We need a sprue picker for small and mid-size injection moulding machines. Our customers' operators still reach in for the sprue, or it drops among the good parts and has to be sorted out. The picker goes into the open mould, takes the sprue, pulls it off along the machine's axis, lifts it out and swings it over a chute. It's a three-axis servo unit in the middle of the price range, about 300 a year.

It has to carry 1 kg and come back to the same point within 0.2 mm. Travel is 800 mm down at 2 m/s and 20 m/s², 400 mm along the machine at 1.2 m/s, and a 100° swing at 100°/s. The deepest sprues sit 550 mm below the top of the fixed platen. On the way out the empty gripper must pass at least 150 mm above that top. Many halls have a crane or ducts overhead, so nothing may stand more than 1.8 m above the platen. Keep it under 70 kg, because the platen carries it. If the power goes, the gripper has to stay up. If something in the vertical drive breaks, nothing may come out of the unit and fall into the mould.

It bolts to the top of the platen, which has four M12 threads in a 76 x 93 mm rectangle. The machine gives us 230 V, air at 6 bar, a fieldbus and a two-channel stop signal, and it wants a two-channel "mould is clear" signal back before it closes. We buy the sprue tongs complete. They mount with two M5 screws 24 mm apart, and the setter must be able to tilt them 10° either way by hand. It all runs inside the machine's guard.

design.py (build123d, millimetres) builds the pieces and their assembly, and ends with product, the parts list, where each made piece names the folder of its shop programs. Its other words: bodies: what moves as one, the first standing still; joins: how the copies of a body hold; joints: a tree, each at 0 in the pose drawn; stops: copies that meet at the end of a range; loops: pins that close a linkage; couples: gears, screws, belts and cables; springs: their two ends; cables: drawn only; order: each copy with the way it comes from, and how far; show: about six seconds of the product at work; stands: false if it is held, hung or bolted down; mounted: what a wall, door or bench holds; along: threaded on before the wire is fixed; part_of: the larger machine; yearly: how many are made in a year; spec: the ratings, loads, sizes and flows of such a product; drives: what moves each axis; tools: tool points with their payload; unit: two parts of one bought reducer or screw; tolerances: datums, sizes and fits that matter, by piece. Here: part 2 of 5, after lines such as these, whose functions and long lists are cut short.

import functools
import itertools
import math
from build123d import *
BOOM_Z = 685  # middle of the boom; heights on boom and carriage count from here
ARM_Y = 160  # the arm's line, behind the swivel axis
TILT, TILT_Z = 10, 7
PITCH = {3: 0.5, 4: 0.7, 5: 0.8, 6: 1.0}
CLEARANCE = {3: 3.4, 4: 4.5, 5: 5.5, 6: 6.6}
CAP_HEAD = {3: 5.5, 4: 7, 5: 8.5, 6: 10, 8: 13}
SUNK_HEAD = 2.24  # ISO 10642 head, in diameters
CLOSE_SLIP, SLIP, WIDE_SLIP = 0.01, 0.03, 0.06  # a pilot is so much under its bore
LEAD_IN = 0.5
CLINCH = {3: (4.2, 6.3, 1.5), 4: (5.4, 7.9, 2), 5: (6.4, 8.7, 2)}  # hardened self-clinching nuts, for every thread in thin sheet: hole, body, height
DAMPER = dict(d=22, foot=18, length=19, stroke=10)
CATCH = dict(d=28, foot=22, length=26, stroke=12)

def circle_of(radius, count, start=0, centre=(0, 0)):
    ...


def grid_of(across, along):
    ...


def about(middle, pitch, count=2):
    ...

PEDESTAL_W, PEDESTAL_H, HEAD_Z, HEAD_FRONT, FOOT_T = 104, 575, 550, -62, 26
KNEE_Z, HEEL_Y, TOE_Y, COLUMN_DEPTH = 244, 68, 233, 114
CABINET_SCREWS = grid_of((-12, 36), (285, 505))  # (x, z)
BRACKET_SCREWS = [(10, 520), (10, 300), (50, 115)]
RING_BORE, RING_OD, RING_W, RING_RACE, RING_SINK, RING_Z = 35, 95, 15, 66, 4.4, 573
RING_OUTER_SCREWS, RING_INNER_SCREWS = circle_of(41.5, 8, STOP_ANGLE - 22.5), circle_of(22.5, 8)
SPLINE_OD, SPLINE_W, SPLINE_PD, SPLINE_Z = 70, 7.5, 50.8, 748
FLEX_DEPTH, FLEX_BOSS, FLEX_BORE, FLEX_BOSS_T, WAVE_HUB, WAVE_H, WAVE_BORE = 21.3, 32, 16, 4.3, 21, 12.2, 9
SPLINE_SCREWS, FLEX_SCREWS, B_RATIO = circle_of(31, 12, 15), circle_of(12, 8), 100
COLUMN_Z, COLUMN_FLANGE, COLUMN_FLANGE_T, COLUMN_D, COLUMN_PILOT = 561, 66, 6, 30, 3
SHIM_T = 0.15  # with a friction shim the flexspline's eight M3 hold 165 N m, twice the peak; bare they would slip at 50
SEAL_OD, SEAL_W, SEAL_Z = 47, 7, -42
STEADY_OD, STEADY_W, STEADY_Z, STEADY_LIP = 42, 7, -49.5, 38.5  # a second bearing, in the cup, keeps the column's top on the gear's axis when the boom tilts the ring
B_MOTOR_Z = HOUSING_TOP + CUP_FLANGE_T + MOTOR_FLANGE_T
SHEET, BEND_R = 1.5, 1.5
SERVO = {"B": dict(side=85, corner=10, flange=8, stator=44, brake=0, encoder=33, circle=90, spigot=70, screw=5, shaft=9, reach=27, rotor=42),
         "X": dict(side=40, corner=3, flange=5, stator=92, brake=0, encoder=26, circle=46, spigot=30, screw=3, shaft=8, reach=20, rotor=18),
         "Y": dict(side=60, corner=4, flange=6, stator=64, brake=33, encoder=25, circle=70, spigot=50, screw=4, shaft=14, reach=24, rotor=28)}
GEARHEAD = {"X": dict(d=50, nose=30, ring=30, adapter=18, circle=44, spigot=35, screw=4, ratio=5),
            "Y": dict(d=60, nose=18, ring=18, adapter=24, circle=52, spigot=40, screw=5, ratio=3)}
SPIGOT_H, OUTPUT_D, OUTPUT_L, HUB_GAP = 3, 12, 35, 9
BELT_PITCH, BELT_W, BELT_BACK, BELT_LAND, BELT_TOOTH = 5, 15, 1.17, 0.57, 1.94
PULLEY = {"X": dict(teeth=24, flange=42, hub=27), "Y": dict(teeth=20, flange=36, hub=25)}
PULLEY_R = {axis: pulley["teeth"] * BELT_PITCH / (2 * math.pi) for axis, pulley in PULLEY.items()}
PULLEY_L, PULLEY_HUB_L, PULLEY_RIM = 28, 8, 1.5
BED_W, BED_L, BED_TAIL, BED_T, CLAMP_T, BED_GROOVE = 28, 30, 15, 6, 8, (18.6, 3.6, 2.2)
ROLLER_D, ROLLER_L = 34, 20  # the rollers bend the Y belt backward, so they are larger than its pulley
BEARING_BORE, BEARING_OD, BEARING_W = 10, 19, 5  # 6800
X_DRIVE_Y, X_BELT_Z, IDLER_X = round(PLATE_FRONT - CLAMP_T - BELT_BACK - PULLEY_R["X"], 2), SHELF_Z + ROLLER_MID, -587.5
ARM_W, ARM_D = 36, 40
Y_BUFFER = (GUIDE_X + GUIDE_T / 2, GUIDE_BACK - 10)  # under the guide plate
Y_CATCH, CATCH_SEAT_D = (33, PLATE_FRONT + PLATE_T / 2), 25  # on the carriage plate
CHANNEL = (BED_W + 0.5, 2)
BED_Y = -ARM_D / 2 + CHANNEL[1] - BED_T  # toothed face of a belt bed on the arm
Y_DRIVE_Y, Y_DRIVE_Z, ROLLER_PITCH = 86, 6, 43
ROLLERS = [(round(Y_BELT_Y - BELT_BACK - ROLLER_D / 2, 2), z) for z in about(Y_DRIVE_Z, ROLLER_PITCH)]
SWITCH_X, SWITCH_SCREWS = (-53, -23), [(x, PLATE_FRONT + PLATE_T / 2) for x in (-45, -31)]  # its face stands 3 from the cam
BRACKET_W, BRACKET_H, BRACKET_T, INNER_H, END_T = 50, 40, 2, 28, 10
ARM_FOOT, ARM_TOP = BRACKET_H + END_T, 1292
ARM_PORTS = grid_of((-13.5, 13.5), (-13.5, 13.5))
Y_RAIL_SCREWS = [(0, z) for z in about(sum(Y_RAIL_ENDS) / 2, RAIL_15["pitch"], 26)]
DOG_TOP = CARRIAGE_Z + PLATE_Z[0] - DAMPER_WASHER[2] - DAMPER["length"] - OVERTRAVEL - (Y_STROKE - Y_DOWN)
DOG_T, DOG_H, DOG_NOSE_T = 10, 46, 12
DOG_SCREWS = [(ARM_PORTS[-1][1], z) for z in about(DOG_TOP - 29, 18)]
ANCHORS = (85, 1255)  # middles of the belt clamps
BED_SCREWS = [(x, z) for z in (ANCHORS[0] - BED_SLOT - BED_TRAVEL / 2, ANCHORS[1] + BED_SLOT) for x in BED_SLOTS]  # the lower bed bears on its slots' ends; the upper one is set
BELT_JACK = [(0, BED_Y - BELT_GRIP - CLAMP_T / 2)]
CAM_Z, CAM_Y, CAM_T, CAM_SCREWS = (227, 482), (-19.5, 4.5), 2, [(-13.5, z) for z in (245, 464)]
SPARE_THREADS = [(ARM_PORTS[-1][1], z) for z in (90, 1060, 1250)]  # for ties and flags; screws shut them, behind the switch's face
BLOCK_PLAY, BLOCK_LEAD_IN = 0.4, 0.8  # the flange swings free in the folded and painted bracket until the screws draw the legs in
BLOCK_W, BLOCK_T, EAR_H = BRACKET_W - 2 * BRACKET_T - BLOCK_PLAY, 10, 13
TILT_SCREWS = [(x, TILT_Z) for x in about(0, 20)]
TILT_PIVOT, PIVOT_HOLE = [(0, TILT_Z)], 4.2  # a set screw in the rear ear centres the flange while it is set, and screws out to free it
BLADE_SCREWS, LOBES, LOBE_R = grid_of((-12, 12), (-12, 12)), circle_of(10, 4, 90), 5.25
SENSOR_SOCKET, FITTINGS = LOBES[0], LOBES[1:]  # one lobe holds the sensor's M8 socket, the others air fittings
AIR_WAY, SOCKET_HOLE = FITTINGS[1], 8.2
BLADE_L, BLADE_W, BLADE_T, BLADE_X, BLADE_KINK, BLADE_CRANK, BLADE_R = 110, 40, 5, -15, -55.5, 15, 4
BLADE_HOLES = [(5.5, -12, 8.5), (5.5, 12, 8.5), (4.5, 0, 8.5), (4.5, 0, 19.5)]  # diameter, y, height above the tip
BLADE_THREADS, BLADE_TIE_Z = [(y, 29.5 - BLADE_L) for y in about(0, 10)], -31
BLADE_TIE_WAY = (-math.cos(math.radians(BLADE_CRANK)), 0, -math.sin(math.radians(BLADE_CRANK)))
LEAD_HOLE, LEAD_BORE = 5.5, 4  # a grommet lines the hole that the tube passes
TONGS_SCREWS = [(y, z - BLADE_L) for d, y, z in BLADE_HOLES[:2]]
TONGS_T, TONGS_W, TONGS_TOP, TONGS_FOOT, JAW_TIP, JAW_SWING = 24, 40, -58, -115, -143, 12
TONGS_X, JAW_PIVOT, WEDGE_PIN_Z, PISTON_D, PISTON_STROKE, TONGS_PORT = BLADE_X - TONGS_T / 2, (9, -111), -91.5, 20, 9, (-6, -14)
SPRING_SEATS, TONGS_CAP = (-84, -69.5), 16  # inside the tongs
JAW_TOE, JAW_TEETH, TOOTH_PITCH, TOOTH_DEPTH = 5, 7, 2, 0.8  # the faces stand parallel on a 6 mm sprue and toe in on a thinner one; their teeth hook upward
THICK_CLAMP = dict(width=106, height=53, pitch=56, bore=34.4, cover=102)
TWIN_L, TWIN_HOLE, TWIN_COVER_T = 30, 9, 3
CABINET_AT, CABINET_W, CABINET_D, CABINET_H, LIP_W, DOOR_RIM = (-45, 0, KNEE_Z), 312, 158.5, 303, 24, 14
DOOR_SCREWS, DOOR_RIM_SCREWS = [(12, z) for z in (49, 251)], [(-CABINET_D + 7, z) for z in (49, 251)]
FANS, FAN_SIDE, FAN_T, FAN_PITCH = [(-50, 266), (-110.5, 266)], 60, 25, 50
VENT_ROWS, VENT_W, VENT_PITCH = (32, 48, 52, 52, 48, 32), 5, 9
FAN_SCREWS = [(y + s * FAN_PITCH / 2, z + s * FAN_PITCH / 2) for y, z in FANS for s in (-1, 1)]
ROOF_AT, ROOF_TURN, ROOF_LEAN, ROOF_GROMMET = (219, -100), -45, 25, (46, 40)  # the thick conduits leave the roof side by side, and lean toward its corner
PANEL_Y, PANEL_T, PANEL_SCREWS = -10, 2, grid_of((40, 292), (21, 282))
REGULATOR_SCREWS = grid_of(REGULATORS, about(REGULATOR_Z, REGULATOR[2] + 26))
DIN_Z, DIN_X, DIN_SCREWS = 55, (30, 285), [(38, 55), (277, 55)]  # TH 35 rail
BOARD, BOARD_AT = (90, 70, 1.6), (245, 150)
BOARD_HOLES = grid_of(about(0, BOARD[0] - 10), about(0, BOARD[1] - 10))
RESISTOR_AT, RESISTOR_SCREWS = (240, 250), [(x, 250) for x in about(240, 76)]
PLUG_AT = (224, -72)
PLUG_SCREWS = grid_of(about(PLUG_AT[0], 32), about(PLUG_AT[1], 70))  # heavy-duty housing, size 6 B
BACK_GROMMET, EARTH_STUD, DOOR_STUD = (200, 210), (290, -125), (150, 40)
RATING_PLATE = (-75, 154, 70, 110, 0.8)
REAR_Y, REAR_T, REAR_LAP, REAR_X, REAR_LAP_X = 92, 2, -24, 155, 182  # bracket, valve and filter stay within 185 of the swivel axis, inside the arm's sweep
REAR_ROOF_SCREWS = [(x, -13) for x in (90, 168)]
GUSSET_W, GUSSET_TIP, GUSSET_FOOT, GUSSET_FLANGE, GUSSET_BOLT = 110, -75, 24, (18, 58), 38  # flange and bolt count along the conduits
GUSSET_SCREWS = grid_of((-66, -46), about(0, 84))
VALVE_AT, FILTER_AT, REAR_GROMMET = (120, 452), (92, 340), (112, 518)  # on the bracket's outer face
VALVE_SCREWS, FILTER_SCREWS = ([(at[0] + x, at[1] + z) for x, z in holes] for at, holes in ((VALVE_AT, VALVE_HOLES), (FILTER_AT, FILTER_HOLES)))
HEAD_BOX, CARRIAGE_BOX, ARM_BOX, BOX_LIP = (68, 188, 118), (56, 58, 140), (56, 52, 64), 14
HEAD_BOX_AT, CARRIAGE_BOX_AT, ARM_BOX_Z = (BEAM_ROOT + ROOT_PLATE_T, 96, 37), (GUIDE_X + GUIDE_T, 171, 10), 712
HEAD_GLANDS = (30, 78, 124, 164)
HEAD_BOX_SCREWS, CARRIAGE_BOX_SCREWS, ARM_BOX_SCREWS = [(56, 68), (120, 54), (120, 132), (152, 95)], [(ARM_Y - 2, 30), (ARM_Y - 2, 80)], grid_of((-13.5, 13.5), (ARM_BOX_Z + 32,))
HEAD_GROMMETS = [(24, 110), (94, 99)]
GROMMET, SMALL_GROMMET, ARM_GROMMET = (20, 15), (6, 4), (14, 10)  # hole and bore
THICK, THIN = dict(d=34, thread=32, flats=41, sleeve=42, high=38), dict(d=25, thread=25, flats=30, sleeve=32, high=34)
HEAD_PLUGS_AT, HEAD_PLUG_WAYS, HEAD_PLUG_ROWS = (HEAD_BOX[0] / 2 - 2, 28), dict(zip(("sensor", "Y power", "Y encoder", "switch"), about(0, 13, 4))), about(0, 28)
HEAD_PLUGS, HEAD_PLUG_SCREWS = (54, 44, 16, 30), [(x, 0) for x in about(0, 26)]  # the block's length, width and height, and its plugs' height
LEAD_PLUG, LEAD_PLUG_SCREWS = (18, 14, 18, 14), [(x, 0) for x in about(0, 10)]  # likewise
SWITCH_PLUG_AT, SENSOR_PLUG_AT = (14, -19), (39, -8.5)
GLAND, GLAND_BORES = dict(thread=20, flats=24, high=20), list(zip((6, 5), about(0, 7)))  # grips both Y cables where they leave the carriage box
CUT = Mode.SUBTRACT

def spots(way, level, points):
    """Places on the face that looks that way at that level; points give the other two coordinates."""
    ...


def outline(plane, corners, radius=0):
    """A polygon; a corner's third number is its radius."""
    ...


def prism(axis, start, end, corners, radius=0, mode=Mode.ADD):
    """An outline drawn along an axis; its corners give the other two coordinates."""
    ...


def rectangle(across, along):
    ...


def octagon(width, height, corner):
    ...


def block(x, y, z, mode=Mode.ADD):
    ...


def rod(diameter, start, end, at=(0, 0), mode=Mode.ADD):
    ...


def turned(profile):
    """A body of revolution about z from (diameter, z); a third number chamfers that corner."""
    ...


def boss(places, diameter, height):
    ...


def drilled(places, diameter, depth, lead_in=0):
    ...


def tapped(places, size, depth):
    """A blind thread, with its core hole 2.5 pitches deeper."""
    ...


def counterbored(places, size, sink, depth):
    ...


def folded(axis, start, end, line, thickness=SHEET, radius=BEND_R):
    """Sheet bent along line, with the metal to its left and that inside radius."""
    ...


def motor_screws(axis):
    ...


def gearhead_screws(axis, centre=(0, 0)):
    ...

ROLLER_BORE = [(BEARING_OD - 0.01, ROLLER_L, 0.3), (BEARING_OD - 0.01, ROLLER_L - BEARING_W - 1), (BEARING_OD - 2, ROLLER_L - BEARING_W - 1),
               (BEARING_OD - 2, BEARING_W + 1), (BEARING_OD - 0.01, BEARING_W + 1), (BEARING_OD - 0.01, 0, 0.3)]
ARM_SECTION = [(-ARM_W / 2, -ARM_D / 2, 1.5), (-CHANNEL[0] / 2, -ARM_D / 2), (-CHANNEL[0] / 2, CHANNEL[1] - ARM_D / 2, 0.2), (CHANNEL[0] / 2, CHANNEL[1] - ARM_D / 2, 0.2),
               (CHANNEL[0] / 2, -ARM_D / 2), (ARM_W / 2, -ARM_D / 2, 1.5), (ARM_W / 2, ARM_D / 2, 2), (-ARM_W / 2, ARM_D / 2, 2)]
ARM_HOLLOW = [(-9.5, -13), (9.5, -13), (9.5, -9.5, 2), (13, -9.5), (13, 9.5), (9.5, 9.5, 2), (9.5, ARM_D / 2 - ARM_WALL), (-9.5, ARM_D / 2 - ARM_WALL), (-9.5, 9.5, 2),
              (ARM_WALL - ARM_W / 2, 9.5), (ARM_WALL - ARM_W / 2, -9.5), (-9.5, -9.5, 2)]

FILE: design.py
ARM_ENTRY_Z, ARM_WAY = 14, 25  # where the air tube and the sensor's lead enter, above the box's floor; the hole that they leave by


def make_arm_profile():
    with BuildPart() as arm:
        prism("z", ARM_FOOT, ARM_TOP, ARM_SECTION, 0.5)
        prism("z", ARM_FOOT, ARM_TOP, ARM_HOLLOW, 1, CUT)
        drilled(spots("+x", ARM_W / 2, Y_RAIL_SCREWS), 3, 5)
        drilled(spots("+x", ARM_W / 2, DOG_SCREWS), 5, 8.5)
        drilled(spots("-y", CHANNEL[1] - ARM_D / 2, BED_SCREWS), 4, 5)
        tapped(spots("-x", -ARM_W / 2, CAM_SCREWS), 3, 5)
        tapped(spots("-x", -ARM_W / 2, SPARE_THREADS), 3, 6)
        tapped(spots("+y", ARM_D / 2, ARM_BOX_SCREWS), 4, 6)
        drilled(spots("+y", ARM_D / 2, [(0, ARM_BOX_Z + ARM_ENTRY_Z)]), ARM_GROMMET[0], 3)
        tapped(spots("+z", ARM_TOP, ARM_PORTS) + spots("-z", ARM_FOOT, ARM_PORTS), 4, 13)
    return arm.part


def make_top_plate():  # its lobe lands on the catch buffer, and so keeps the arm in the carriage if the belt breaks
    x, y, reach = Y_CATCH[0], Y_CATCH[1] - ARM_Y, CATCH["foot"] / 2 + 0.5
    lobe = [(x - 2 * reach, -35, 8), (x - reach, y - reach, 8), (x + reach, y - reach, 11), (x + reach, y + reach - 3, 11), (31, -12, 8)]
    with BuildPart() as plate:
        prism("z", 0, END_T, [(-19, 21), (-19, -35), *lobe, (31, 21)], 3)
        counterbored(spots("+z", END_T, ARM_PORTS + BELT_JACK), 4, 4.4, END_T)
    return plate.part


def make_bottom_plate():
    with BuildPart() as plate:
        prism("z", 0, END_T, rectangle(about(0, BRACKET_W), about(0, BRACKET_W)), 2)
        drilled(spots("+z", END_T, ARM_PORTS), CLEARANCE[4], END_T)
        drilled(spots("+z", END_T, [(0, 0)]), ARM_WAY, END_T, LEAD_IN)
    return plate.part


def make_stop_dog():  # its nose meets the buffer under the guide plate as the arm rises
    near, reach = ARM_W / 2, DAMPER["foot"] / 2 + 0.5
    x, y, front = Y_BUFFER[0] + reach, Y_BUFFER[1] - ARM_Y, 8
    with BuildPart() as dog:
        prism("z", -DOG_NOSE_T, 0, [(near, front, 0), (near + DOG_T, front, 0), (x, y - reach + 1, 8), (x, y + reach, 9), (near, y + reach, 0)])
        block((near, near + DOG_T), (front, y + reach), (-DOG_H, 0))
        drilled(spots("+x", near + DOG_T, [(y, z - DOG_TOP) for y, z in DOG_SCREWS]), CLEARANCE[5], DOG_T)
    return dog.part


def make_switch_cam():  # its upper end covers the switch over the last 25 of the rise, where the arm is clear of the mould
    with BuildPart() as cam:
        prism("x", -CAM_T, 0, rectangle(CAM_Y, CAM_Z), 2)
        drilled(spots("+x", 0, CAM_SCREWS), CLEARANCE[3], CAM_T)
    return cam.part


def make_outer_bracket():  # four screws in slots clamp the flange
    half = BRACKET_W / 2
    with BuildPart() as bracket:
        folded("x", -half, half, [(half, 0), (half, BRACKET_H), (-half, BRACKET_H), (-half, 0)], BRACKET_T, BRACKET_T)
        prism("y", -half, half, [(-half, 0, 8), (half, 0, 8), (half, BRACKET_H), (-half, BRACKET_H)], mode=Mode.INTERSECT)
        for x, z in TILT_SCREWS:  # a slot's lower end stops the tilt
            low = z - abs(x) * math.sin(math.radians(TILT)) - 2.55
            prism("y", -half, half, rectangle(about(x, CLEARANCE[5]), (low, 15.5)), 2.7, CUT)
        drilled(spots("+y", half, TILT_PIVOT), PIVOT_HOLE, BRACKET_T)
        drilled(spots("+z", BRACKET_H, ARM_PORTS), CLEARANCE[4], BRACKET_T)
        drilled(spots("+z", BRACKET_H, [(0, 0)]), ARM_WAY, BRACKET_T)
    return bracket.part


def make_inner_bracket():
    half, wide, top, low = BRACKET_W / 2, BRACKET_W / 2 - 2 * BRACKET_T, BRACKET_H - BRACKET_T, BRACKET_H - INNER_H
    with BuildPart() as bracket:
        folded("y", -wide, wide, [(half, low), (half, top), (-half, top), (-half, low)], BRACKET_T, BRACKET_T)
        prism("x", -half, half, [(-wide, low, 3), (wide, low, 3), (wide, top), (-wide, top)], mode=Mode.INTERSECT)
        for y in about(0, 20):
            prism("x", -half, half, rectangle(about(y, CLEARANCE[5]), (0, low + 11)), 2.7, CUT)
        drilled(spots("+z", top, ARM_PORTS), CLEARANCE[4], BRACKET_T)
        drilled(spots("+z", top, [(0, 0)]), ARM_WAY, BRACKET_T)
    return bracket.part


def make_gripper_flange():
    half = BLOCK_W / 2
    with BuildPart() as flange:
        prism("z", 0, EAR_H, rectangle(about(0, BLADE_W), (-half, half)), 2)
        block(about(0, BLADE_W), about(0, BLOCK_W - 14), (BLOCK_T, EAR_H), CUT)
        chamfer(flange.edges().group_by(Axis.Z)[-1], BLOCK_LEAD_IN)
        drilled(spots("+z", BLOCK_T, BLADE_SCREWS + FITTINGS), 5, BLOCK_T)
        drilled(spots("+z", BLOCK_T, [SENSOR_SOCKET]), SOCKET_HOLE, BLOCK_T)
        for way, side in (("+y", 1), ("-y", -1)):
            drilled(spots(way, side * half, TILT_SCREWS), 5, 6.2)
            drilled(spots(way, side * half, TILT_SCREWS), 5 - PITCH[5], 7.5)
        tapped(spots("+y", half, TILT_PIVOT), 4, 5)
    return flange.part


BLADE_TIE_X = BLADE_X + (BLADE_KINK - BLADE_TIE_Z) * math.tan(math.radians(BLADE_CRANK))
BLADE_TIES = [Plane((BLADE_TIE_X, y, BLADE_TIE_Z), z_dir=BLADE_TIE_WAY).location for y in about(0, 20)]


def make_blade():
    half, elbow = BLADE_W / 2, BLADE_X + BLADE_KINK * math.tan(math.radians(BLADE_CRANK))
    with BuildSketch() as cross:
        for angle in (0, 90):
            SlotOverall(2 * (math.hypot(*LOBES[0]) + LOBE_R), 2 * LOBE_R, rotation=angle)
        fillet(cross.vertices().sort_by_distance((0, 0, 0))[:4], 4)
    with BuildPart() as blade:
        folded("y", -half, half, [(half, 0), (elbow, 0), (BLADE_X, BLADE_KINK), (BLADE_X, -BLADE_L)], BLADE_T, BLADE_R)
        prism("x", elbow, half, [(-half, -BLADE_L, 5), (half, -BLADE_L, 5), (half, 0), (-half, 0)], mode=Mode.INTERSECT)
        prism("z", -BLADE_L, 0, [(elbow, -half), (half, -half, 4), (half, half, 4), (elbow, half)], mode=Mode.INTERSECT)
        extrude(cross.sketch, amount=-BLADE_T, mode=CUT)
        drilled(spots("+z", 0, BLADE_SCREWS), CLEARANCE[5], BLADE_T)
        for diameter, y, z in BLADE_HOLES:
            drilled(spots("-x", BLADE_X, [(y, z - BLADE_L)]), diameter, BLADE_T)
        drilled(spots("-x", BLADE_X, BLADE_THREADS), 5, BLADE_T)
        drilled(BLADE_TIES, LEAD_HOLE, BLADE_T + 1)
    return blade.part


# ---------------------------------------------------------------- cabinet and conduit boxes
def in_cabinet(points, axes):
    """Points of the pedestal's frame on those two axes, in the cabinet's coordinates."""
    return [tuple(v - CABINET_AT["xyz".index(a)] for v, a in zip(p, axes)) for p in points]


ROOF_TOP = Pos(*ROOF_AT, KNEE_Z + CABINET_H) * Rot(0, 0, ROOF_TURN)
ROOF_ENTRIES = [(0, y) for y in about(0, THICK_CLAMP["pitch"])]
ROOF_HOLES, GUSSET_HOLES = (in_cabinet([tuple((ROOF_TOP * Pos(p)).position) for p in points], "xy") for points in (ROOF_ENTRIES, GUSSET_SCREWS))
ROOF_SCREWS = in_cabinet(REAR_ROOF_SCREWS, "xy") + GUSSET_HOLES
CLINCH_HOLE, STANDOFF_HOLE = {size: nut[0] for size, nut in CLINCH.items()}, {3: 4.2, 4: 7.1}


def make_cabinet():  # its four corner seams are TIG welded and ground flush, so that the walls carry roof and floor
    w, d, h, zone, seam = CABINET_W, CABINET_D, CABINET_H, SHEET + BEND_R, SHEET + 0.2
    with BuildPart() as cabinet:
        folded("z", zone, h - zone, [(w, -d + BEND_R), (w, 0), (0, 0), (0, -d), (LIP_W, -d)])
        folded("x", zone, w - zone, [(-d + BEND_R, 0), (0, 0), (0, h), (-d + BEND_R, h)])
        for x in ((0, SHEET), (w - SHEET, w)):  # the walls run on to the corner seams
            block(x, (-d + zone + SHEET, -zone - SHEET), (seam, h - seam))
        for z in ((0, SHEET), (h - SHEET, h)):
            block((seam, w - seam), (-d + zone + SHEET, -zone - SHEET), z)
        rises = about(0, VENT_PITCH, len(VENT_ROWS))
        with BuildSketch(Plane.YZ):
            for length, rise in zip(VENT_ROWS, rises):
                with Locations(*[(y, z + rise) for y, z in FANS]):
                    RectangleRounded(length, VENT_W, 2)
        extrude(amount=SHEET, mode=CUT)
        with BuildSketch(Plane.YZ.offset(w)):  # air outlet
            with Locations(*[(y, h - z + 10 + rise) for y, z in FANS for rise in rises]):
                RectangleRounded(max(VENT_ROWS), VENT_W, 2)
        extrude(amount=-SHEET, mode=CUT)
        drilled(spots("-x", 0, FAN_SCREWS), CLEARANCE[4], SHEET)
        drilled(spots("-y", -d, DOOR_SCREWS) + spots("+x", w, DOOR_RIM_SCREWS), CLINCH_HOLE[5], SHEET)
        drilled(spots("+y", 0, in_cabinet(CABINET_SCREWS, "xz")), CLEARANCE[6], SHEET)
        drilled(spots("+y", 0, PANEL_SCREWS), STANDOFF_HOLE[4], SHEET)
        drilled(spots("+y", 0, [BACK_GROMMET]), GROMMET[0], SHEET)
        drilled(spots("+z", h, ROOF_HOLES), ROOF_GROMMET[0], SHEET)
        drilled(spots("+z", h, ROOF_SCREWS), CLINCH_HOLE[5], SHEET)
        drilled(spots("-z", 0, PLUG_SCREWS), CLEARANCE[4], SHEET)
        drilled(spots("-z", 0, [EARTH_STUD]), 5, SHEET)
        prism("z", 0, SHEET, rectangle(about(PLUG_AT[0], 34), about(PLUG_AT[1], 52)), 3, CUT)
    return cabinet.part


def make_door():
    front, rim, right, zone = -CABINET_D - SHEET, -CABINET_D - SHEET + DOOR_RIM, CABINET_W + SHEET, SHEET + BEND_R
    low, high = -SHEET - 0.3, CABINET_H + SHEET + 0.3
    with BuildPart() as door:
        folded("x", 0, right - zone, [(rim, high), (front, high), (front, low), (rim, low)])
        folded("z", low + zone, high - zone, [(0, front), (right, front), (right, rim + 4)])
        drilled(spots("-y", front, DOOR_SCREWS) + spots("+x", right, DOOR_RIM_SCREWS), CLEARANCE[5], SHEET)
    return door.part


def make_rating_plate():
    y, z, width, height, thickness = RATING_PLATE
    with BuildPart() as plate:
        prism("x", -thickness, 0, rectangle(about(0, width), about(0, height)), 2)
    return plate.part


BOARD_SCREWS = [(BOARD_AT[0] + x, BOARD_AT[1] + z) for x, z in BOARD_HOLES]


def make_mounting_plate():
    face = PANEL_Y - PANEL_T
    with BuildPart() as plate:
        prism("y", face, PANEL_Y, rectangle((30, CABINET_W - 10), (12, CABINET_H - 12)), 4)
        drilled(spots("-y", face, PANEL_SCREWS), CLEARANCE[4], PANEL_T)
        drilled(spots("-y", face, REGULATOR_SCREWS + DIN_SCREWS + RESISTOR_SCREWS), CLINCH_HOLE[4], PANEL_T)
        drilled(spots("-y", face, BOARD_SCREWS), STANDOFF_HOLE[3], PANEL_T)
        drilled(spots("-y", face, [BACK_GROMMET]), 28, PANEL_T)
    return plate.part


def make_distribution_board():  # fuses the 24 V, and switches brake and valve
    with BuildPart() as board:
        prism("z", 0, BOARD[2], rectangle(about(0, BOARD[0]), about(0, BOARD[1])))
        drilled(spots("+z", BOARD[2], BOARD_HOLES), 3.2, BOARD[2])
    return board.part


def make_rear_bracket():  # braces the cabinet, and carries valve and filter
    side, roof, right, zone = PEDESTAL_W / 2, KNEE_Z + CABINET_H + REAR_T, REAR_X, 2 * REAR_T
    with BuildPart() as bracket:
        prism("y", REAR_Y - REAR_T, REAR_Y, [(side + zone, roof - zone), (side + zone, 72), (92, 72, 6), (right, 251, 40), (right, roof - zone)])
        folded("x", side + 10, right, [(REAR_Y, roof - 20), (REAR_Y, roof), (REAR_LAP, roof)], REAR_T, REAR_T)
        prism("z", roof - REAR_T, roof, [(right, REAR_Y - 20), (right, REAR_LAP), (REAR_LAP_X, REAR_LAP, 4), (REAR_LAP_X, 0, 10)])
        folded("z", 72, roof - 14, [(side + 20, REAR_Y), (side, REAR_Y), (side, REAR_Y - 20)], REAR_T, REAR_T)
        prism("x", side, side + REAR_T, [(REAR_Y - 10, 72), (REAR_Y - 10, roof - 14), (2, roof - 14, 4), (2, KNEE_Z, 20), (56, 72, 4)])
        drilled(spots("+x", side + REAR_T, BRACKET_SCREWS), CLEARANCE[6], REAR_T)
        drilled(spots("+z", roof, REAR_ROOF_SCREWS), CLEARANCE[5], REAR_T)
        drilled(spots("+y", REAR_Y, VALVE_SCREWS), CLINCH_HOLE[3], REAR_T)
        drilled(spots("+y", REAR_Y, FILTER_SCREWS), CLINCH_HOLE[4], REAR_T)
        drilled(spots("+y", REAR_Y, [REAR_GROMMET]), GROMMET[0], REAR_T)
    return bracket.part


def make_conduit_gusset():  # carries the clamp that takes the thick conduits' pull
    half, t, back, top = GUSSET_W / 2, REAR_T, -THICK_CLAMP["height"] / 2, GUSSET_FLANGE[1]
    lean, edge = math.radians(ROOF_LEAN), back - 2 * t
    heel = edge / math.cos(lean) + 2 * t * math.tan(lean)
    peak = [(x * math.cos(lean) + top * math.sin(lean), top * math.cos(lean) - x * math.sin(lean), radius) for x, radius in ((edge, 0), (edge - 10, 5))]
    with BuildPart() as flange:
        folded("z", *GUSSET_FLANGE, [(back - 6, -half), (back, -half), (back, half), (back - 6, half)], t, t)
        drilled(spots("+x", back, [(0, GUSSET_BOLT)]), TWIN_HOLE, t)
    with BuildPart() as gusset:
        prism("y", -half, t - half, [(GUSSET_TIP, 2 * t), (heel, 2 * t), *peak, (GUSSET_TIP, 9, 3)])
        folded("x", GUSSET_TIP, heel - 4, [(-half, 6), (-half, 0), (GUSSET_FOOT - half, 0)], t, t)
        mirror(about=Plane.XZ)
        add(Rot(0, ROOF_LEAN, 0) * flange.part)
        drilled(spots("+z", t, GUSSET_SCREWS), CLEARANCE[5], t)
    return gusset.part


def box_screws(size):
    """(y, z) of the screws that hold a conduit box's hood to its lips."""
    depth, width, height = size
    return grid_of(about(0, width - 40) if width > 100 else (0,), (BOX_LIP - 5, height - BOX_LIP + 5))


def box_base(size):
    """Wall on x = 0, floor, roof and two lips."""
    depth, width, height = size
    front = depth - SHEET
    folded("y", *about(0, width - 2 * SHEET - 2 * BEND_R), [(front, height - BOX_LIP), (front, height), (0, height), (0, 0), (front, 0), (front, BOX_LIP)])
    for z in ((0, SHEET), (height - SHEET, height)):
        block((3 * SHEET, front - 3 * SHEET), about(0, width - 2 * SHEET - 0.6), z)
    drilled(spots("+x", front, box_screws(size)), CLINCH_HOLE[3], SHEET)


def box_hood(size):
    depth, width, height = size
    folded("z", 0, height, [(0.5, -width / 2), (depth, -width / 2), (depth, width / 2), (0.5, width / 2)])
    drilled(spots("+x", depth, box_screws(size)), CLEARANCE[3], SHEET)


def in_box(at, points):
    return [(y - at[1], z - at[2]) for y, z in points]


def around(at, points):
    return [(at[0] + a, at[1] + b) for a, b in points]


def make_head_box():
    depth, width, height = HEAD_BOX
    with BuildPart() as box:
        box_base(HEAD_BOX)
        for y, conduit in zip(HEAD_GLANDS, (THICK, THICK, THIN, THIN)):
            drilled(spots("+z", height, [(depth / 2, y - HEAD_BOX_AT[1])]), conduit["thread"] + 0.5, SHEET)
        drilled(spots("-x", 0, in_box(HEAD_BOX_AT, HEAD_BOX_SCREWS)), CLEARANCE[5], SHEET)
        drilled(spots("-z", 0, around(HEAD_PLUGS_AT, HEAD_PLUG_SCREWS)), CLEARANCE[3], SHEET)
        drilled(spots("-x", 0, in_box(HEAD_BOX_AT, HEAD_GROMMETS)), GROMMET[0], SHEET)
    return box.part


def make_head_box_hood():
    with BuildPart() as hood:
        box_hood(HEAD_BOX)
    return hood.part


SWITCH_LEAD_HOLE, CARRIAGE_GLAND = (44, SWITCH_PLUG_AT[1]), (24, 4)


def make_carriage_box():
    with BuildPart() as box:
        box_base(CARRIAGE_BOX)
        drilled(spots("+z", CARRIAGE_BOX[2], [CARRIAGE_GLAND]), THIN["thread"] + 0.5, SHEET)
        drilled(spots("+z", CARRIAGE_BOX[2], [SWITCH_LEAD_HOLE]), SMALL_GROMMET[0], SHEET)
        drilled(spots("-z", 0, [CARRIAGE_GLAND]), GLAND["thread"] + 0.5, SHEET)
        drilled(spots("-z", 0, around(SWITCH_PLUG_AT, LEAD_PLUG_SCREWS)), CLEARANCE[3], SHEET)
        drilled(spots("-x", 0, in_box(CARRIAGE_BOX_AT, CARRIAGE_BOX_SCREWS)), CLEARANCE[5], SHEET)
    return box.part


def make_carriage_box_hood():
    with BuildPart() as hood:
        box_hood(CARRIAGE_BOX)
    return hood.part


ARM_GLAND = (30, 0)


def make_arm_box():
    with BuildPart() as box:
        box_base(ARM_BOX)
        drilled(spots("+z", ARM_BOX[2], [ARM_GLAND]), THIN["thread"] + 0.5, SHEET)
        drilled(spots("-x", 0, in_box((0, 0, ARM_BOX_Z), ARM_BOX_SCREWS)), CLEARANCE[4], SHEET)
        drilled(spots("-x", 0, [(0, ARM_ENTRY_Z)]), ARM_GROMMET[0], SHEET)
        drilled(spots("-z", 0, around(SENSOR_PLUG_AT, LEAD_PLUG_SCREWS)), CLEARANCE[3], SHEET)
    return box.part


def make_arm_box_hood():
    with BuildPart() as hood:
        box_hood(ARM_BOX)
    return hood.part


# ---------------------------------------------------------------- bought: fasteners
def socket(size, top, depth):
    with BuildSketch(Plane.XY.offset(top)) as key:
        RegularPolygon(size / 2, 6, major_radius=False)
    extrude(key.sketch, amount=-depth, mode=CUT)


def hexagon(flats, start, end):
    with BuildSketch(Plane.XY.offset(start)) as sketch:
        RegularPolygon(flats / 2, 6, major_radius=False)
    extrude(sketch.sketch, amount=end - start)


NUT = {4: (7, 3.2), 5: (8, 4.7), 8: (13, 6.8)}
THIN_NUT = {5: (8, 2.5)}
WASHER = {4: (4.3, 9, 0.8), 5: (5.3, 10, 1), 6: (6.4, 12, 1.6)}


@functools.cache
def make_fastener(standard, d, length):
    tip = [(0, -length), (d, -length, 0.1 * d)]
    with BuildPart() as part:
        if standard == "ISO4762":
            turned(tip + [(d, 0), (CAP_HEAD[d], 0), (CAP_HEAD[d], d, 0.08 * d), (0, d)])
            socket(0.8 * d, d, 0.55 * d)
        elif standard == "ISO7380":
            head = {6: 10.5}.get(d, 1.9 * d)
            turned(tip + [(d, 0), (head, 0), (head, 0.08 * d), (0.85 * head, 0.28 * d), (0.45 * head, 0.55 * d), (0, 0.55 * d)])
            socket(0.62 * d, 0.55 * d, 0.35 * d)
        elif standard == "ISO10642":
            turned(tip + [(d, -(SUNK_HEAD - 1) * d / 2), (SUNK_HEAD * d, 0), (0, 0)])
            socket(0.62 * d, 0, 0.4 * d)
        elif standard == "ISO4026":
            turned(tip + [(d, 0), (0, 0)])
            socket(0.5 * d, 0, 0.4 * d)
        elif standard in ("ISO4032", "ISO4035"):
            flats, height = (NUT if standard == "ISO4032" else THIN_NUT)[d]
            hexagon(flats, 0, height)
            rod(d, 0, height, mode=CUT)
        elif standard == "ISO7089":
            bore, outside, thickness = WASHER[d]
            turned(rectangle((bore, outside), (0, thickness)))
        elif standard == "ISO2338":
            turned([(0, 0), (d, 0, 0.6), (d, length, 0.6), (0, length)])
        elif standard == "CLINCH":
            hole, body, height = CLINCH[d]
            turned([(d, -0.9), (hole, -0.9), (hole, 0), (body, 0), (body, height), (d, height)])
        elif standard == "STANDOFF":
            turned(rectangle((d, STANDOFF_HOLE[d]), (0, length)))
        elif standard == "STUD":
            turned([(0, 0), (d, 0), (d, length, 0.6), (0, length)])
    return part.part


def make_key(size, length):  # DIN 6885 A, lying along z with its floor on x = 0
    with BuildPart() as key:
        with BuildSketch(Plane.YZ):
            SlotOverall(length, size, rotation=90)
        extrude(amount=size)
    return key.part


def make_ring(bore, outside, width):
    with BuildPart() as ring:
        turned(rectangle((bore, outside), (0, width)))
    return ring.part


def make_plug(diameter, length):
    with BuildPart() as plug:
        rod(diameter, 0, length)
    return plug.part


# ---------------------------------------------------------------- bought: bearings, gears, guides
RACE = 4.24  # half the diagonal of a roller


def make_outer_ring():
    race, middle = RING_RACE + 0.5, RING_W / 2
    with BuildPart() as ring:
        turned([(race, 0), (RING_OD, 0, 0.75), (RING_OD, RING_W, 0.75), (race, RING_W), (race, middle + RACE), (race + 2 * RACE, middle), (race, middle - RACE)])
        counterbored(spots("+z", RING_W, RING_OUTER_SCREWS), 4, RING_SINK, RING_W)
    return ring.part


def make_inner_ring():
    race, middle = RING_RACE - 0.5, RING_W / 2
    with BuildPart() as ring:
        turned([(RING_BORE, 0, 0.75), (race, 0), (race, middle - RACE), (RING_RACE, middle - RACE), (RING_RACE + 2 * RACE, middle), (RING_RACE, middle + RACE),
                (race, middle + RACE), (race, RING_W), (RING_BORE, RING_W, 0.75)])
        drilled(spots("+z", RING_W, RING_INNER_SCREWS), 4, RING_W)
    return ring.part


STEADY_RACE, STEADY_BALL = (COLUMN_D + STEADY_OD) / 2, 3.2


def make_steady_inner_ring():  # slides on the column; its balls are one ridge
    with BuildPart() as ring:
        turned(rectangle((COLUMN_D, STEADY_RACE - 1.5), (0, STEADY_W)))
        with Locations((0, 0, STEADY_W / 2)):
            Torus(STEADY_RACE / 2, STEADY_BALL / 2)
    return ring.part


def make_steady_outer_ring():
    with BuildPart() as ring:
        turned(rectangle((STEADY_RACE + 1.5, STEADY_OD), (0, STEADY_W)))
        with Locations((0, 0, STEADY_W / 2)):
            Torus(STEADY_RACE / 2, STEADY_BALL / 2 + 0.01, mode=CUT)
    return ring.part


def make_circular_spline():
    with BuildPart() as spline:
        turned([(SPLINE_PD + 0.1, 0), (SPLINE_OD, 0, 0.7), (SPLINE_OD, SPLINE_W, 0.7), (SPLINE_PD + 0.1, SPLINE_W)])
        drilled(spots("+z", SPLINE_W, SPLINE_SCREWS), 3.5, SPLINE_W)
    return spline.part


def make_flexspline():
    out, low = SPLINE_PD - 0.4, -FLEX_DEPTH
    with BuildPart() as cup:
        turned([(FLEX_BORE, low), (FLEX_BOSS, low), (FLEX_BOSS, low + 0.3), (out - 5, low + 0.3), (out - 0.6, low + 2.4), (out - 0.6, -0.6), (out, 0), (out, SPLINE_W),
                (out - 1.8, SPLINE_W), (out - 1.8, low + 2.7), (out - 5.5, low + 0.9), (FLEX_BOSS, low + 0.9), (FLEX_BOSS, low + FLEX_BOSS_T), (FLEX_BORE, low + FLEX_BOSS_T)])
        drilled(spots("-z", low, FLEX_SCREWS), 3.5, FLEX_BOSS_T)
    return cup.part


def make_friction_shim():
    with BuildPart() as shim:
        turned(rectangle((FLEX_BORE + 0.1, COLUMN_D), (0, SHIM_T)))
        drilled(spots("+z", SHIM_T, FLEX_SCREWS), CLEARANCE[3], SHIM_T)
    return shim.part


def make_wave_generator():
    out, top = SPLINE_PD - 2.4, SPLINE_W - 0.3
    with BuildPart() as plug:
        turned([(WAVE_BORE, 0), (out, 0), (out, top), (out - 4, top), (out - 4, top / 2), (out - 10, top / 2), (out - 10, top), (WAVE_HUB, top), (WAVE_HUB, WAVE_H), (WAVE_BORE, WAVE_H)])
        block((0, WAVE_BORE / 2 + 1.4), about(0, 3), (0, WAVE_H), CUT)
    return plug.part


def make_shaft_seal():  # 30 x 47 x 7, type A
    bore, w = COLUMN_D, SEAL_W
    with BuildPart() as seal:
        turned([(bore + 3, 0), (SEAL_OD, 0, 0.6), (SEAL_OD, w, 0.6), (SEAL_OD - 4.5, w), (SEAL_OD - 4.5, 2), (bore + 4.2, 2), (bore + 4.2, 3.8), (bore + 5.6, 4.6), (bore + 4.2, w - 0.4),
                (bore + 3.2, w - 0.4), (bore, 5), (bore + 2.9, 2)])
    return seal.part


def make_o_ring(bore, cord):
    with BuildPart() as ring:
        Torus((bore + cord) / 2, cord / 2)
    return ring.part


def rail_section(rail, play):
    w, n, h = rail["width"] / 2 + play, rail["waist"] / 2 + play, rail["height"]
    side = [(w, -play), (w, 0.45 * h), (n, 0.58 * h), (n, 0.68 * h), (w, 0.8 * h), (w, 0.95 * h + play), (w - 0.05 * h, h + play)]
    return side + [(-y, z) for y, z in side[::-1]]


def make_rail(rail, ends, count):
    with BuildPart() as bar:
        prism("x", *about(0, ends[1] - ends[0]), rail_section(rail, 0))
        holes = spots("+z", rail["height"], [(x, 0) for x in about(0, rail["pitch"], count)])
        drilled(holes, rail["hole"], rail["height"])
        drilled(holes, rail["head"], rail["sink"])
    return bar.part

def block_screws(rail):
    return grid_of(*(about(0, pitch) for pitch in rail["holes"]))


def nipple_seat(rail):
    return spots("+x", rail["block"][0] / 2, [(0, rail["nipple"])])


def make_ball_block(rail):
    length, steel, width = rail["block"]
    with BuildPart() as carriage:
        block(about(0, steel), about(0, width), (rail["gap"], rail["top"]))
        block(about(0, length), about(0, width - 1), (rail["gap"], rail["top"] - 1))  # end caps with their wipers
        prism("x", *about(0, length), rail_section(rail, 0.15), mode=CUT)
        drilled(spots("+z", rail["top"], block_screws(rail)), *rail["thread"])
        if "port" in rail:  # takes grease from above, and seals on the plate
            port = spots("+z", rail["top"] - 1, [(rail["port"], 0)])
            boss(port, 10, 1)
            drilled([p * Pos(0, 0, 1) for p in port], 3, 4)
        else:
            drilled(nipple_seat(rail), 3, 4.5)
    return carriage.part


def make_grease_nipple():  # DIN 71412 A, M6
    with BuildPart() as nipple:
        turned([(2, -5.5), (6, -5.5, 0.5), (6, 0), (5, 0), (5, 5), (6.5, 6.5), (6.5, 7.5), (4, 10), (2, 10)])
        hexagon(7, 0, 3)
        rod(2, 0, 3, mode=CUT)
    return nipple.part


def make_angled_nipple():  # M3, in a miniature block's end cap; it looks along x
    with BuildPart() as nipple:
        rod(3, -3, 0)
        rod(4.4, 0, 7)
        boss(spots("+x", 0, [(0, 4.5)]), 3, 6)
        boss(spots("+x", 6, [(0, 4.5)]), 4, 3)
    return nipple.part


def make_damper(size, screw):  # a hollow barrel on z = 0, in one piece with its screw
    foot, length, floor = size["foot"] / 2, size["length"], 6
    with BuildPart() as damper:
        with BuildSketch(Plane.XZ):
            with BuildLine():
                ThreePointArc((foot, 0), (size["d"] / 2, length / 2), (foot, length))
                Polyline((foot, length), (foot - 3, length), (foot - 3, floor), (0, floor), (0, -screw), (2.4, -screw), (3, 0.6 - screw), (3, 0), (foot, 0))
            make_face()
        revolve(axis=Axis.Z)
        socket(4, floor, 3)
    return damper.part


# ---------------------------------------------------------------- bought: motors and gearheads; the flange lies on z = 0, the shaft points down
def servo_levels(axis):
    """Where flange, stator, brake and encoder end."""
    motor = SERVO[axis]
    return [sum(motor[k] for k in ("flange", "stator", "brake", "encoder")[:n]) for n in (1, 2, 3, 4)]


def servo_body(axis, start, end, inset=0):
    motor = SERVO[axis]
    side = motor["side"] - 2 * inset
    prism("z", start, end, octagon(side, side, max(side - motor["circle"] / math.sqrt(2), 3)), 1.5)
    drilled(spots("+z", end, motor_screws(axis)), CAP_HEAD[motor["screw"]] + 2, end - start)


def stator_bore(axis):
    return SERVO[axis]["circle"] - CAP_HEAD[SERVO[axis]["screw"]] - 8.5


def journal(axis):
    return SERVO[axis]["shaft"] + 3


def make_motor_housing(axis):
    motor, (flange, stator, _, _) = SERVO[axis], servo_levels(axis)
    with BuildPart() as housing:
        servo_body(axis, flange, stator)
        prism("z", 0, flange, octagon(motor["side"], motor["side"], motor["corner"]), 1)
        rod(motor["spigot"] - SLIP, -SPIGOT_H, 0)
        rod(stator_bore(axis), flange, stator - 5, mode=CUT)
        rod(journal(axis) + 0.06, -SPIGOT_H, stator, mode=CUT)
        drilled(spots("+z", flange, motor_screws(axis)), CLEARANCE[motor["screw"]], flange)
    return housing.part


def make_motor_stator(axis):
    flange, stator, _, _ = servo_levels(axis)
    with BuildPart() as winding:
        turned([(SERVO[axis]["rotor"] + 1, flange + 1, 2), (stator_bore(axis), flange + 1), (stator_bore(axis), stator - 6), (SERVO[axis]["rotor"] + 1, stator - 6, 2)])
    return winding.part


WAVE_SEAT = SPLINE_Z + WAVE_H - BOOM_Z - B_MOTOR_Z  # the B shaft's shoulder


def make_motor_rotor(axis):
    motor, (flange, stator, brake, _) = SERVO[axis], servo_levels(axis)
    shoulder = WAVE_SEAT if axis == "B" else -SPIGOT_H
    with BuildPart() as rotor:
        rod(motor["shaft"], -motor["reach"], shoulder)
        rod(journal(axis), shoulder, brake + 8)
        rod(motor["rotor"], flange + 0.1, stator - 5.1)
        rod(0.5 * motor["side"], brake + 6, brake + 8)  # code disc
        if motor["brake"]:
            rod(0.7 * motor["side"], stator + 4.1, stator + 7)  # friction disc
        if axis == "B":
            add(Pos(motor["shaft"] / 2 - 1.8, 0, WAVE_SEAT - WAVE_H / 2) * make_key(3, 10), mode=CUT)
            tapped(spots("-z", -motor["reach"], [(0, 0)]), 4, 9)
    return rotor.part


def make_motor_brake(axis):
    _, stator, brake, _ = servo_levels(axis)
    with BuildPart() as magnet:
        servo_body(axis, stator, brake, 0.3)
        rod(journal(axis) + 1, stator, brake, mode=CUT)
        rod(0.7 * SERVO[axis]["side"] + 2, stator + 4, stator + 7.2, mode=CUT)
    return magnet.part


def motor_plugs(axis):
    """Mouths of the power and encoder plugs, and the way that their cables leave."""
    top = servo_levels(axis)[3]
    if axis == "B":
        return [(26, y, top + 8) for y in (-32, -16)], (1, 0, 0)
    return [(SERVO[axis]["side"] / 2 + 9, y, top - 24) for y in (-6.5, 6.5)], (0, 0, -1)


def make_encoder(axis):
    motor, (_, _, brake, top) = SERVO[axis], servo_levels(axis)
    with BuildPart() as cap:
        servo_body(axis, brake, brake + 1.5, 2.5)
        servo_body(axis, brake + 1.5, top, 2 if axis == "X" else 0.3)
        rod(0.5 * motor["side"] + 3, brake, brake + 12, mode=CUT)
        if axis == "B":
            prism("y", -41, -7, [(-20, top), (26, top), (26, top + 13, 2), (16, top + 17), (-20, top + 17, 2)])
        else:
            for x, y, z in motor_plugs(axis)[0]:
                prism("y", y - 5.5, y + 5.5, [(x - 12, z), (x + 6, z), (x + 6, z + 20, 4), (x - 12, z + 20)])
    return cap.part


def gearhead_levels(axis):
    """Where nose, ring gear and adapter end, and where the input hub begins."""
    gear = GEARHEAD[axis]
    top = gear["nose"] + gear["ring"] + gear["adapter"]
    return gear["nose"], top - gear["adapter"], top, top - SERVO[axis]["reach"] - 2


OUTPUT_COLLAR = (24, 2)


def make_gearhead_nose(axis):
    gear, nose = GEARHEAD[axis], gearhead_levels(axis)[0]
    with BuildPart() as housing:
        turned([(OUTPUT_D + 0.06, -SPIGOT_H), (gear["spigot"] - SLIP, -SPIGOT_H, 0.4), (gear["spigot"] - SLIP, 0), (gear["d"], 0), (gear["d"], nose, 4 if axis == "X" else 0.5), (OUTPUT_D + 0.06, nose)])
        rod(OUTPUT_COLLAR[0] + 0.06, OUTPUT_COLLAR[1] - 0.05, nose - 3.95, mode=CUT)
        tapped(spots("-z", 0, gearhead_screws(axis)), gear["screw"], 10)
    return housing.part


def ring_bore(axis):
    return GEARHEAD[axis]["d"] - 14


def make_gearhead_ring(axis):
    nose, ring, _, _ = gearhead_levels(axis)
    outside = SERVO[axis]["side"] + 2 * (axis == "X")
    with BuildPart() as gear:
        turned([(ring_bore(axis), nose), (outside, nose, 0.5), (outside, ring, 0.5), (ring_bore(axis), ring)])
    return gear.part


def make_gearhead_adapter(axis):
    motor, (_, ring, top, _) = SERVO[axis], gearhead_levels(axis)
    with BuildPart() as adapter:
        prism("z", ring, top, octagon(motor["side"], motor["side"], motor["corner"]), 1)
        rod(motor["spigot"], top - SPIGOT_H - 0.5, top, mode=CUT)
        rod(motor["shaft"] + 12.1, ring, top, mode=CUT)
        tapped(spots("+z", top, motor_screws(axis)), motor["screw"], 10)
    return adapter.part


def sun_diameter(axis):
    return round(ring_bore(axis) / (GEARHEAD[axis]["ratio"] - 1))


PULLEY_KEY = Pos(OUTPUT_D / 2 - 2.5, 0, -HUB_GAP - 11)


def make_gearhead_output(axis):
    nose, _, _, hub = gearhead_levels(axis)
    bore, sun = ring_bore(axis), sun_diameter(axis)
    with BuildPart() as output:
        turned([(0, -OUTPUT_L), (OUTPUT_D, -OUTPUT_L, LEAD_IN), (OUTPUT_D, nose + 0.1), (bore - 1, nose + 0.1), (bore - 1, nose + 5), (0, nose + 5)])
        rod(OUTPUT_COLLAR[0], OUTPUT_COLLAR[1], nose - 4)
        boss(spots("+z", nose + 5, circle_of((bore + sun) / 4, 3)), (bore - sun) / 2 - 0.4, hub - nose - 6)
        add(PULLEY_KEY * make_key(4, 20), mode=CUT)
    return output.part


def make_gearhead_input(axis):  # sun wheel with the hub that clamps the motor's shaft
    motor, (nose, _, top, hub) = SERVO[axis], gearhead_levels(axis)
    with BuildPart() as sun:
        rod(sun_diameter(axis), nose + 5.5, hub)
        rod(motor["shaft"] + 12, hub, top - SPIGOT_H - 1)
        rod(motor["shaft"], hub + 2, top, mode=CUT)
        block((0, motor["shaft"]), about(0, 1), (hub + 4, top), CUT)
    return sun.part


# ---------------------------------------------------------------- bought: pulleys and belts
def toothed_wheel(axis, start, end):
    """Teeth between two flanges."""
    tips, depth = PULLEY_R[axis] - BELT_LAND, 2.16
    groove = outline(Plane.XY, [(0.3, 1.65), (-depth, 1.5, 1.4), (-depth, -1.5, 1.4), (0.3, -1.65)])
    with BuildSketch(Plane.XY.offset(start + PULLEY_RIM)) as teeth:
        Circle(tips)
        with PolarLocations(tips, PULLEY[axis]["teeth"]):
            add(groove, mode=CUT)
    extrude(teeth.sketch, amount=end - start - 2 * PULLEY_RIM)
    for z in (start, end - PULLEY_RIM):
        rod(PULLEY[axis]["flange"], z, z + PULLEY_RIM)


def set_screw_seat(axis):
    return spots("+x", PULLEY[axis]["hub"] / 2, [(0, PULLEY_HUB_L / 2)])


def make_pulley(axis):
    with BuildPart() as pulley:
        toothed_wheel(axis, PULLEY_HUB_L, PULLEY_L)
        rod(PULLEY[axis]["hub"], 0, PULLEY_HUB_L)
        rod(OUTPUT_D, 0, PULLEY_L, mode=CUT)
        block((0, OUTPUT_D / 2 + 1.8), about(0, 4), (0, PULLEY_L), CUT)
        drilled(set_screw_seat(axis), 5, (PULLEY[axis]["hub"] - OUTPUT_D) / 2)
    return pulley.part


def make_idler():  # toothed like the X pulley, and bored for two bearings
    with BuildPart() as idler:
        toothed_wheel("X", 0, ROLLER_L)
        rod(BEARING_OD + 2, 0, ROLLER_L, mode=CUT)
        turned([(BEARING_OD + 2, 0), (BEARING_OD + 2, ROLLER_L), *ROLLER_BORE])
    return idler.part


TOOTH = [(-1.55, -BELT_LAND), (-0.7, -BELT_LAND - BELT_TOOTH), (0.7, -BELT_LAND - BELT_TOOTH), (1.55, -BELT_LAND)]  # along the pitch line, and outward from it


def make_x_belt():  # endless, round the pulley at the origin and the idler
    radius = PULLEY_R["X"]
    run, wrap, back = -IDLER_X, math.pi * radius, radius + BELT_BACK

    def on_belt(s, out):
        s, r = s % (2 * (run + wrap)), radius + out
        if s >= run + wrap:
            x, y = on_belt(s - run - wrap, out)
            return -run - x, -y
        return (-s, r) if s < run else (-run - r * math.sin((s - run) / radius), r * math.cos((s - run) / radius))

    teeth = [on_belt(k * BELT_PITCH + along, out) for k in range(round(2 * (run + wrap) / BELT_PITCH)) for along, out in TOOTH]
    with BuildPart() as belt:
        with BuildSketch():
            with Locations((-run / 2, 0)):
                SlotCenterToCenter(run, 2 * back)
            Polygon(*teeth, align=None, mode=CUT)
        extrude(amount=BELT_W / 2, both=False)
        extrude(belt.faces().sort_by(Axis.Z)[0], amount=BELT_W / 2)
    return belt.part


def make_y_belt_run():  # the open belt where it lies along the arm; it runs on behind the rollers
    low, high = ANCHORS[0] - BED_L / 2, ANCHORS[1] + BED_L / 2
    line = BED_Y - BELT_LAND
    teeth = [(line - out, z + along) for z in about((low + high) / 2, BELT_PITCH, round((high - low) / BELT_PITCH)) for along, out in TOOTH]
    with BuildPart() as belt:
        prism("x", *about(0, BELT_W), [(BED_Y, low), *teeth, (BED_Y, high), (line - BELT_BACK, high), (line - BELT_BACK, low)])
    return belt.part


def make_y_belt_loop():  # the same belt where the rollers lead it round the pulley, which stands at the origin
    centre = Vector(ROLLERS[1][0] - Y_DRIVE_Y, ROLLER_PITCH / 2)
    radius, bend = PULLEY_R["Y"], ROLLER_D / 2 + BELT_BACK
    span = math.sqrt(centre.length ** 2 - (radius + bend) ** 2)
    leave = math.atan2(centre.Y, centre.X) + math.acos((radius + bend) / centre.length)
    wrap, normal = (math.pi - leave) * radius, Vector(math.cos(leave), math.sin(leave))
    end = wrap + span + (math.pi - leave) * bend

    def on_belt(s, out):
        if s < 0:
            x, y = on_belt(-s, out)
            return x, -y
        if s < wrap:
            p = Vector(-math.cos(s / radius), math.sin(s / radius)) * (radius + out)
        elif s < wrap + span:
            p = normal * (radius + out) + Vector(normal.Y, -normal.X) * (s - wrap)
        else:
            turn = leave + (s - wrap - span) / bend
            p = centre - Vector(math.cos(turn), math.sin(turn)) * (bend - out)
        return p.X, p.Y

    count = int(end / BELT_PITCH) - 1
    last = count * BELT_PITCH + TOOTH[-1][0]
    teeth = [on_belt(k * BELT_PITCH + along, out) for k in range(-count, count + 1) for along, out in TOOTH]
    back = lambda s: on_belt(s, BELT_BACK)
    with BuildPart() as belt:
        with BuildSketch():
            with BuildLine():
                Polyline(back(-last), *teeth, back(last))
                ThreePointArc(back(-wrap), back(0), back(wrap))
                for side in (1, -1):
                    Line(back(side * wrap), back(side * (wrap + span)))
                    ThreePointArc(back(side * (wrap + span)), back(side * (wrap + span + last) / 2), back(side * last))
            make_face()
            with Locations((centre.X + ROLLER_D / 2, 0)):
                Rectangle(10, 4 * ROLLER_PITCH, align=(Align.MIN, Align.CENTER), mode=CUT)
        extrude(amount=BELT_W)
    return belt.part


# ---------------------------------------------------------------- bought: sprue tongs, on their own axis, heights from the gripper flange
JAW_T, JAW_PINS = 8, [(side * JAW_PIVOT[0], JAW_PIVOT[1]) for side in (1, -1)]
SENSOR_PORT, SENSOR_SCREW = (-TONGS_T / 2 - 2.5, 12, TONGS_TOP - 4), [(12, TONGS_TOP - 12)]
JAW_ROOM_TOP = SPRING_SEATS[0] - 2


def make_tongs_body():
    half = TONGS_T / 2
    with BuildPart() as body:
        prism("x", -half, half, [(-15, TONGS_FOOT), (15, TONGS_FOOT), (TONGS_W / 2, TONGS_FOOT + 8), (TONGS_W / 2, TONGS_TOP), (-TONGS_W / 2, TONGS_TOP), (-TONGS_W / 2, TONGS_FOOT + 8)], 2)
        rod(TONGS_CAP, TONGS_TOP, TONGS_TOP + 10)
        rod(PISTON_D, SPRING_SEATS[0], TONGS_TOP - 2.5, mode=CUT)
        rod(6.06, JAW_ROOM_TOP, SPRING_SEATS[0], mode=CUT)
        block(about(0, JAW_T + 0.2), about(0, TONGS_W), (TONGS_FOOT, JAW_ROOM_TOP), CUT)
        drilled(spots("+x", half, JAW_PINS), 4, TONGS_T)
        drilled(spots("+x", half, TONGS_SCREWS), 5, 6.5)
        tapped(spots("-x", -half, SENSOR_SCREW), 3, 4)
        tapped(spots("+z", TONGS_TOP, [TONGS_PORT]), 5, 5.5)
        drilled([Plane((*TONGS_PORT, TONGS_TOP - 5.2), z_dir=(*TONGS_PORT, 0)).location], 2, 8)
    return body.part


PISTON_SEAL_Z = SPRING_SEATS[1] + 2.5


def make_tongs_piston():  # its cross pin runs in the slanted slots of both jaws
    head, seat, seal = PISTON_D - 0.06, SPRING_SEATS[1], PISTON_SEAL_Z
    with BuildPart() as piston:
        turned([(0, JAW_ROOM_TOP + PISTON_STROKE), (6, JAW_ROOM_TOP + PISTON_STROKE), (6, seat), (head, seat), (head, seal - 1), (PISTON_D - 2.5, seal - 1), (PISTON_D - 2.5, seal + 1),
                (head, seal + 1), (head, seat + 5), (6, seat + 5), (6, TONGS_TOP - 2.5), (0, TONGS_TOP - 2.5)])
        block(about(0, 2.5), about(0, 5.2), (WEDGE_PIN_Z - 2.5, seat))
        boss(spots("+x", -JAW_T / 2, [(0, WEDGE_PIN_Z)]), 3, JAW_T)
    return piston.part


def wedge_slot():
    """The ends of the cam slot in the open jaw on the +y side."""
    swing, y, z = math.radians(JAW_SWING), -JAW_PIVOT[0], WEDGE_PIN_Z - PISTON_STROKE - JAW_PIVOT[1]
    return Vector(0, WEDGE_PIN_Z), Vector(JAW_PIVOT[0] + y * math.cos(swing) - z * math.sin(swing), JAW_PIVOT[1] + y * math.sin(swing) + z * math.cos(swing))


def make_tongs_jaw():
    (y, z), (top, low), swing = JAW_PIVOT, wedge_slot(), math.radians(JAW_SWING)
    tip, flare = y + ((z - JAW_TIP) * math.sin(swing) - y) / math.cos(swing), math.tan(math.radians(JAW_SWING - JAW_TOE))  # the tips meet when the jaws are shut
    teeth = [(tip - rise * flare + depth, JAW_TIP + rise) for k in range(JAW_TEETH) for depth, rise in ((0, k * TOOTH_PITCH), (0, k * TOOTH_PITCH + 0.2), (TOOTH_DEPTH, k * TOOTH_PITCH + 0.4))]
    with BuildSketch(Plane.YZ) as slot:
        with Locations((top + low) / 2):
            SlotCenterToCenter((top - low).length, 3.06, rotation=math.degrees(math.atan2(top.Y - low.Y, top.X - low.X)))
    with BuildPart() as jaw:
        prism("x", *about(0, JAW_T), [(y - 4, z + 4, 3), (y + 5, z + 4, 3), (y + 8, z - 8), (y + 8, JAW_TIP, 3), *teeth, (y - 2, JAW_TIP + 18)])
        prism("x", -JAW_T / 2, -1.4, [(y, z - 3), (y + 3, z + 3), (3.5, top.Y + 3.3, 3), (-2.9, top.Y + 3.3, 3), (low.X - 4, low.Y - 3, 2)])
        extrude(slot.sketch, amount=JAW_T, both=True, mode=CUT)
        drilled(spots("+x", JAW_T / 2, JAW_PINS[:1]), 4.04, JAW_T)
    return jaw.part


def make_tongs_sensor():
    x, y, z = SENSOR_PORT
    with BuildPart() as sensor:
        prism("x", x - 2.5, x + 2.5, rectangle(about(y, 8), (z - 26, z)), 1)
        drilled(spots("-x", x - 2.5, SENSOR_SCREW), CLEARANCE[3], 5)
    return sensor.part


FITTING_H = 13.5


def make_fitting():  # push-in, M5 to 4 mm tube, with a hexagon inside
    with BuildPart() as fitting:
        turned([(2.5, -4), (5, -4, 0.5), (5, 0), (9.8, 0), (9.8, FITTING_H - 3, 0.6), (6, FITTING_H - 3), (6, FITTING_H - 1.5), (8, FITTING_H - 1.5), (8, FITTING_H), (4.2, FITTING_H), (4.2, 1), (2.5, 1)])
    return fitting.part


SOCKET_COLLAR, SOCKET_NOSE, SOCKET_TAIL, SENSOR_EXIT = 4, 9, BLOCK_T + 4, (14, 0, -19)


def make_sensor_socket():  # M8, through the gripper flange, which lies above z = 0
    with BuildPart() as body:
        turned([(0, -SOCKET_NOSE), (8, -SOCKET_NOSE, 0.4), (8, -SOCKET_COLLAR), (10, -SOCKET_COLLAR), (10, 0), (8, 0), (8, SOCKET_TAIL, 0.4), (0, SOCKET_TAIL)])
    return body.part


def make_socket_nut():
    with BuildPart() as nut:
        hexagon(10, 0, 2.5)
        rod(8, 0, 2.5, mode=CUT)
    return nut.part


def make_sensor_plug():  # M8, angled
    reach, _, level = SENSOR_EXIT
    with BuildPart() as plug:
        turned([(8, -SOCKET_COLLAR), (9.8, -SOCKET_COLLAR), (9.8, -12), (9, -12), (9, level - 4.5, 1), (0, level - 4.5), (0, -SOCKET_NOSE - 0.5), (8, -SOCKET_NOSE - 0.5)])
        boss(spots("+x", 0, [(0, level)]), 7, reach)
    return plug.part


SWITCH_Y, SWITCH_H = (116, ARM_Y + 2), 10


def make_switch():
    with BuildPart() as switch:
        prism("z", 0, SWITCH_H, rectangle(SWITCH_X, SWITCH_Y), 2)
        drilled(spots("+z", SWITCH_H, SWITCH_SCREWS), CLEARANCE[3], SWITCH_H)
    return switch.part


# ---------------------------------------------------------------- bought: conduit fittings and what the cabinet holds
GLAND_THREAD = 10


def make_gland(conduit):
    d, thread, high, sleeve = conduit["d"], conduit["thread"], conduit["high"], conduit["sleeve"]
    with BuildPart() as gland:
        turned([(0, -GLAND_THREAD), (thread, -GLAND_THREAD, 0.8), (thread, 0), (sleeve - 4, 0), (sleeve - 4, high - 22), (sleeve, high - 20), (sleeve, high, 1.5), (0, high)])
        hexagon(conduit["flats"], 0, 7)
        rod(thread - 5, -GLAND_THREAD, high, mode=CUT)
        rod(d + 0.6, high - 18, high, mode=CUT)
    return gland.part


def make_gland_nut(conduit):
    with BuildPart() as nut:
        hexagon(conduit["flats"], 0, 6)
        rod(conduit["thread"], 0, 6, mode=CUT)
    return nut.part


def make_cable_gland():  # splits to let the plugs pass; its halves and insert are one piece
    with BuildPart() as gland:
        turned([(0, -GLAND_THREAD), (GLAND["thread"], -GLAND_THREAD, 0.8), (GLAND["thread"], 0), (GLAND["flats"] - 2, 0), (GLAND["flats"] - 2, GLAND["high"], 3), (0, GLAND["high"])])
        hexagon(GLAND["flats"], 0, 5)
        for d, y in GLAND_BORES:
            rod(d, -GLAND_THREAD, GLAND["high"], (0, y), CUT)
    return gland.part
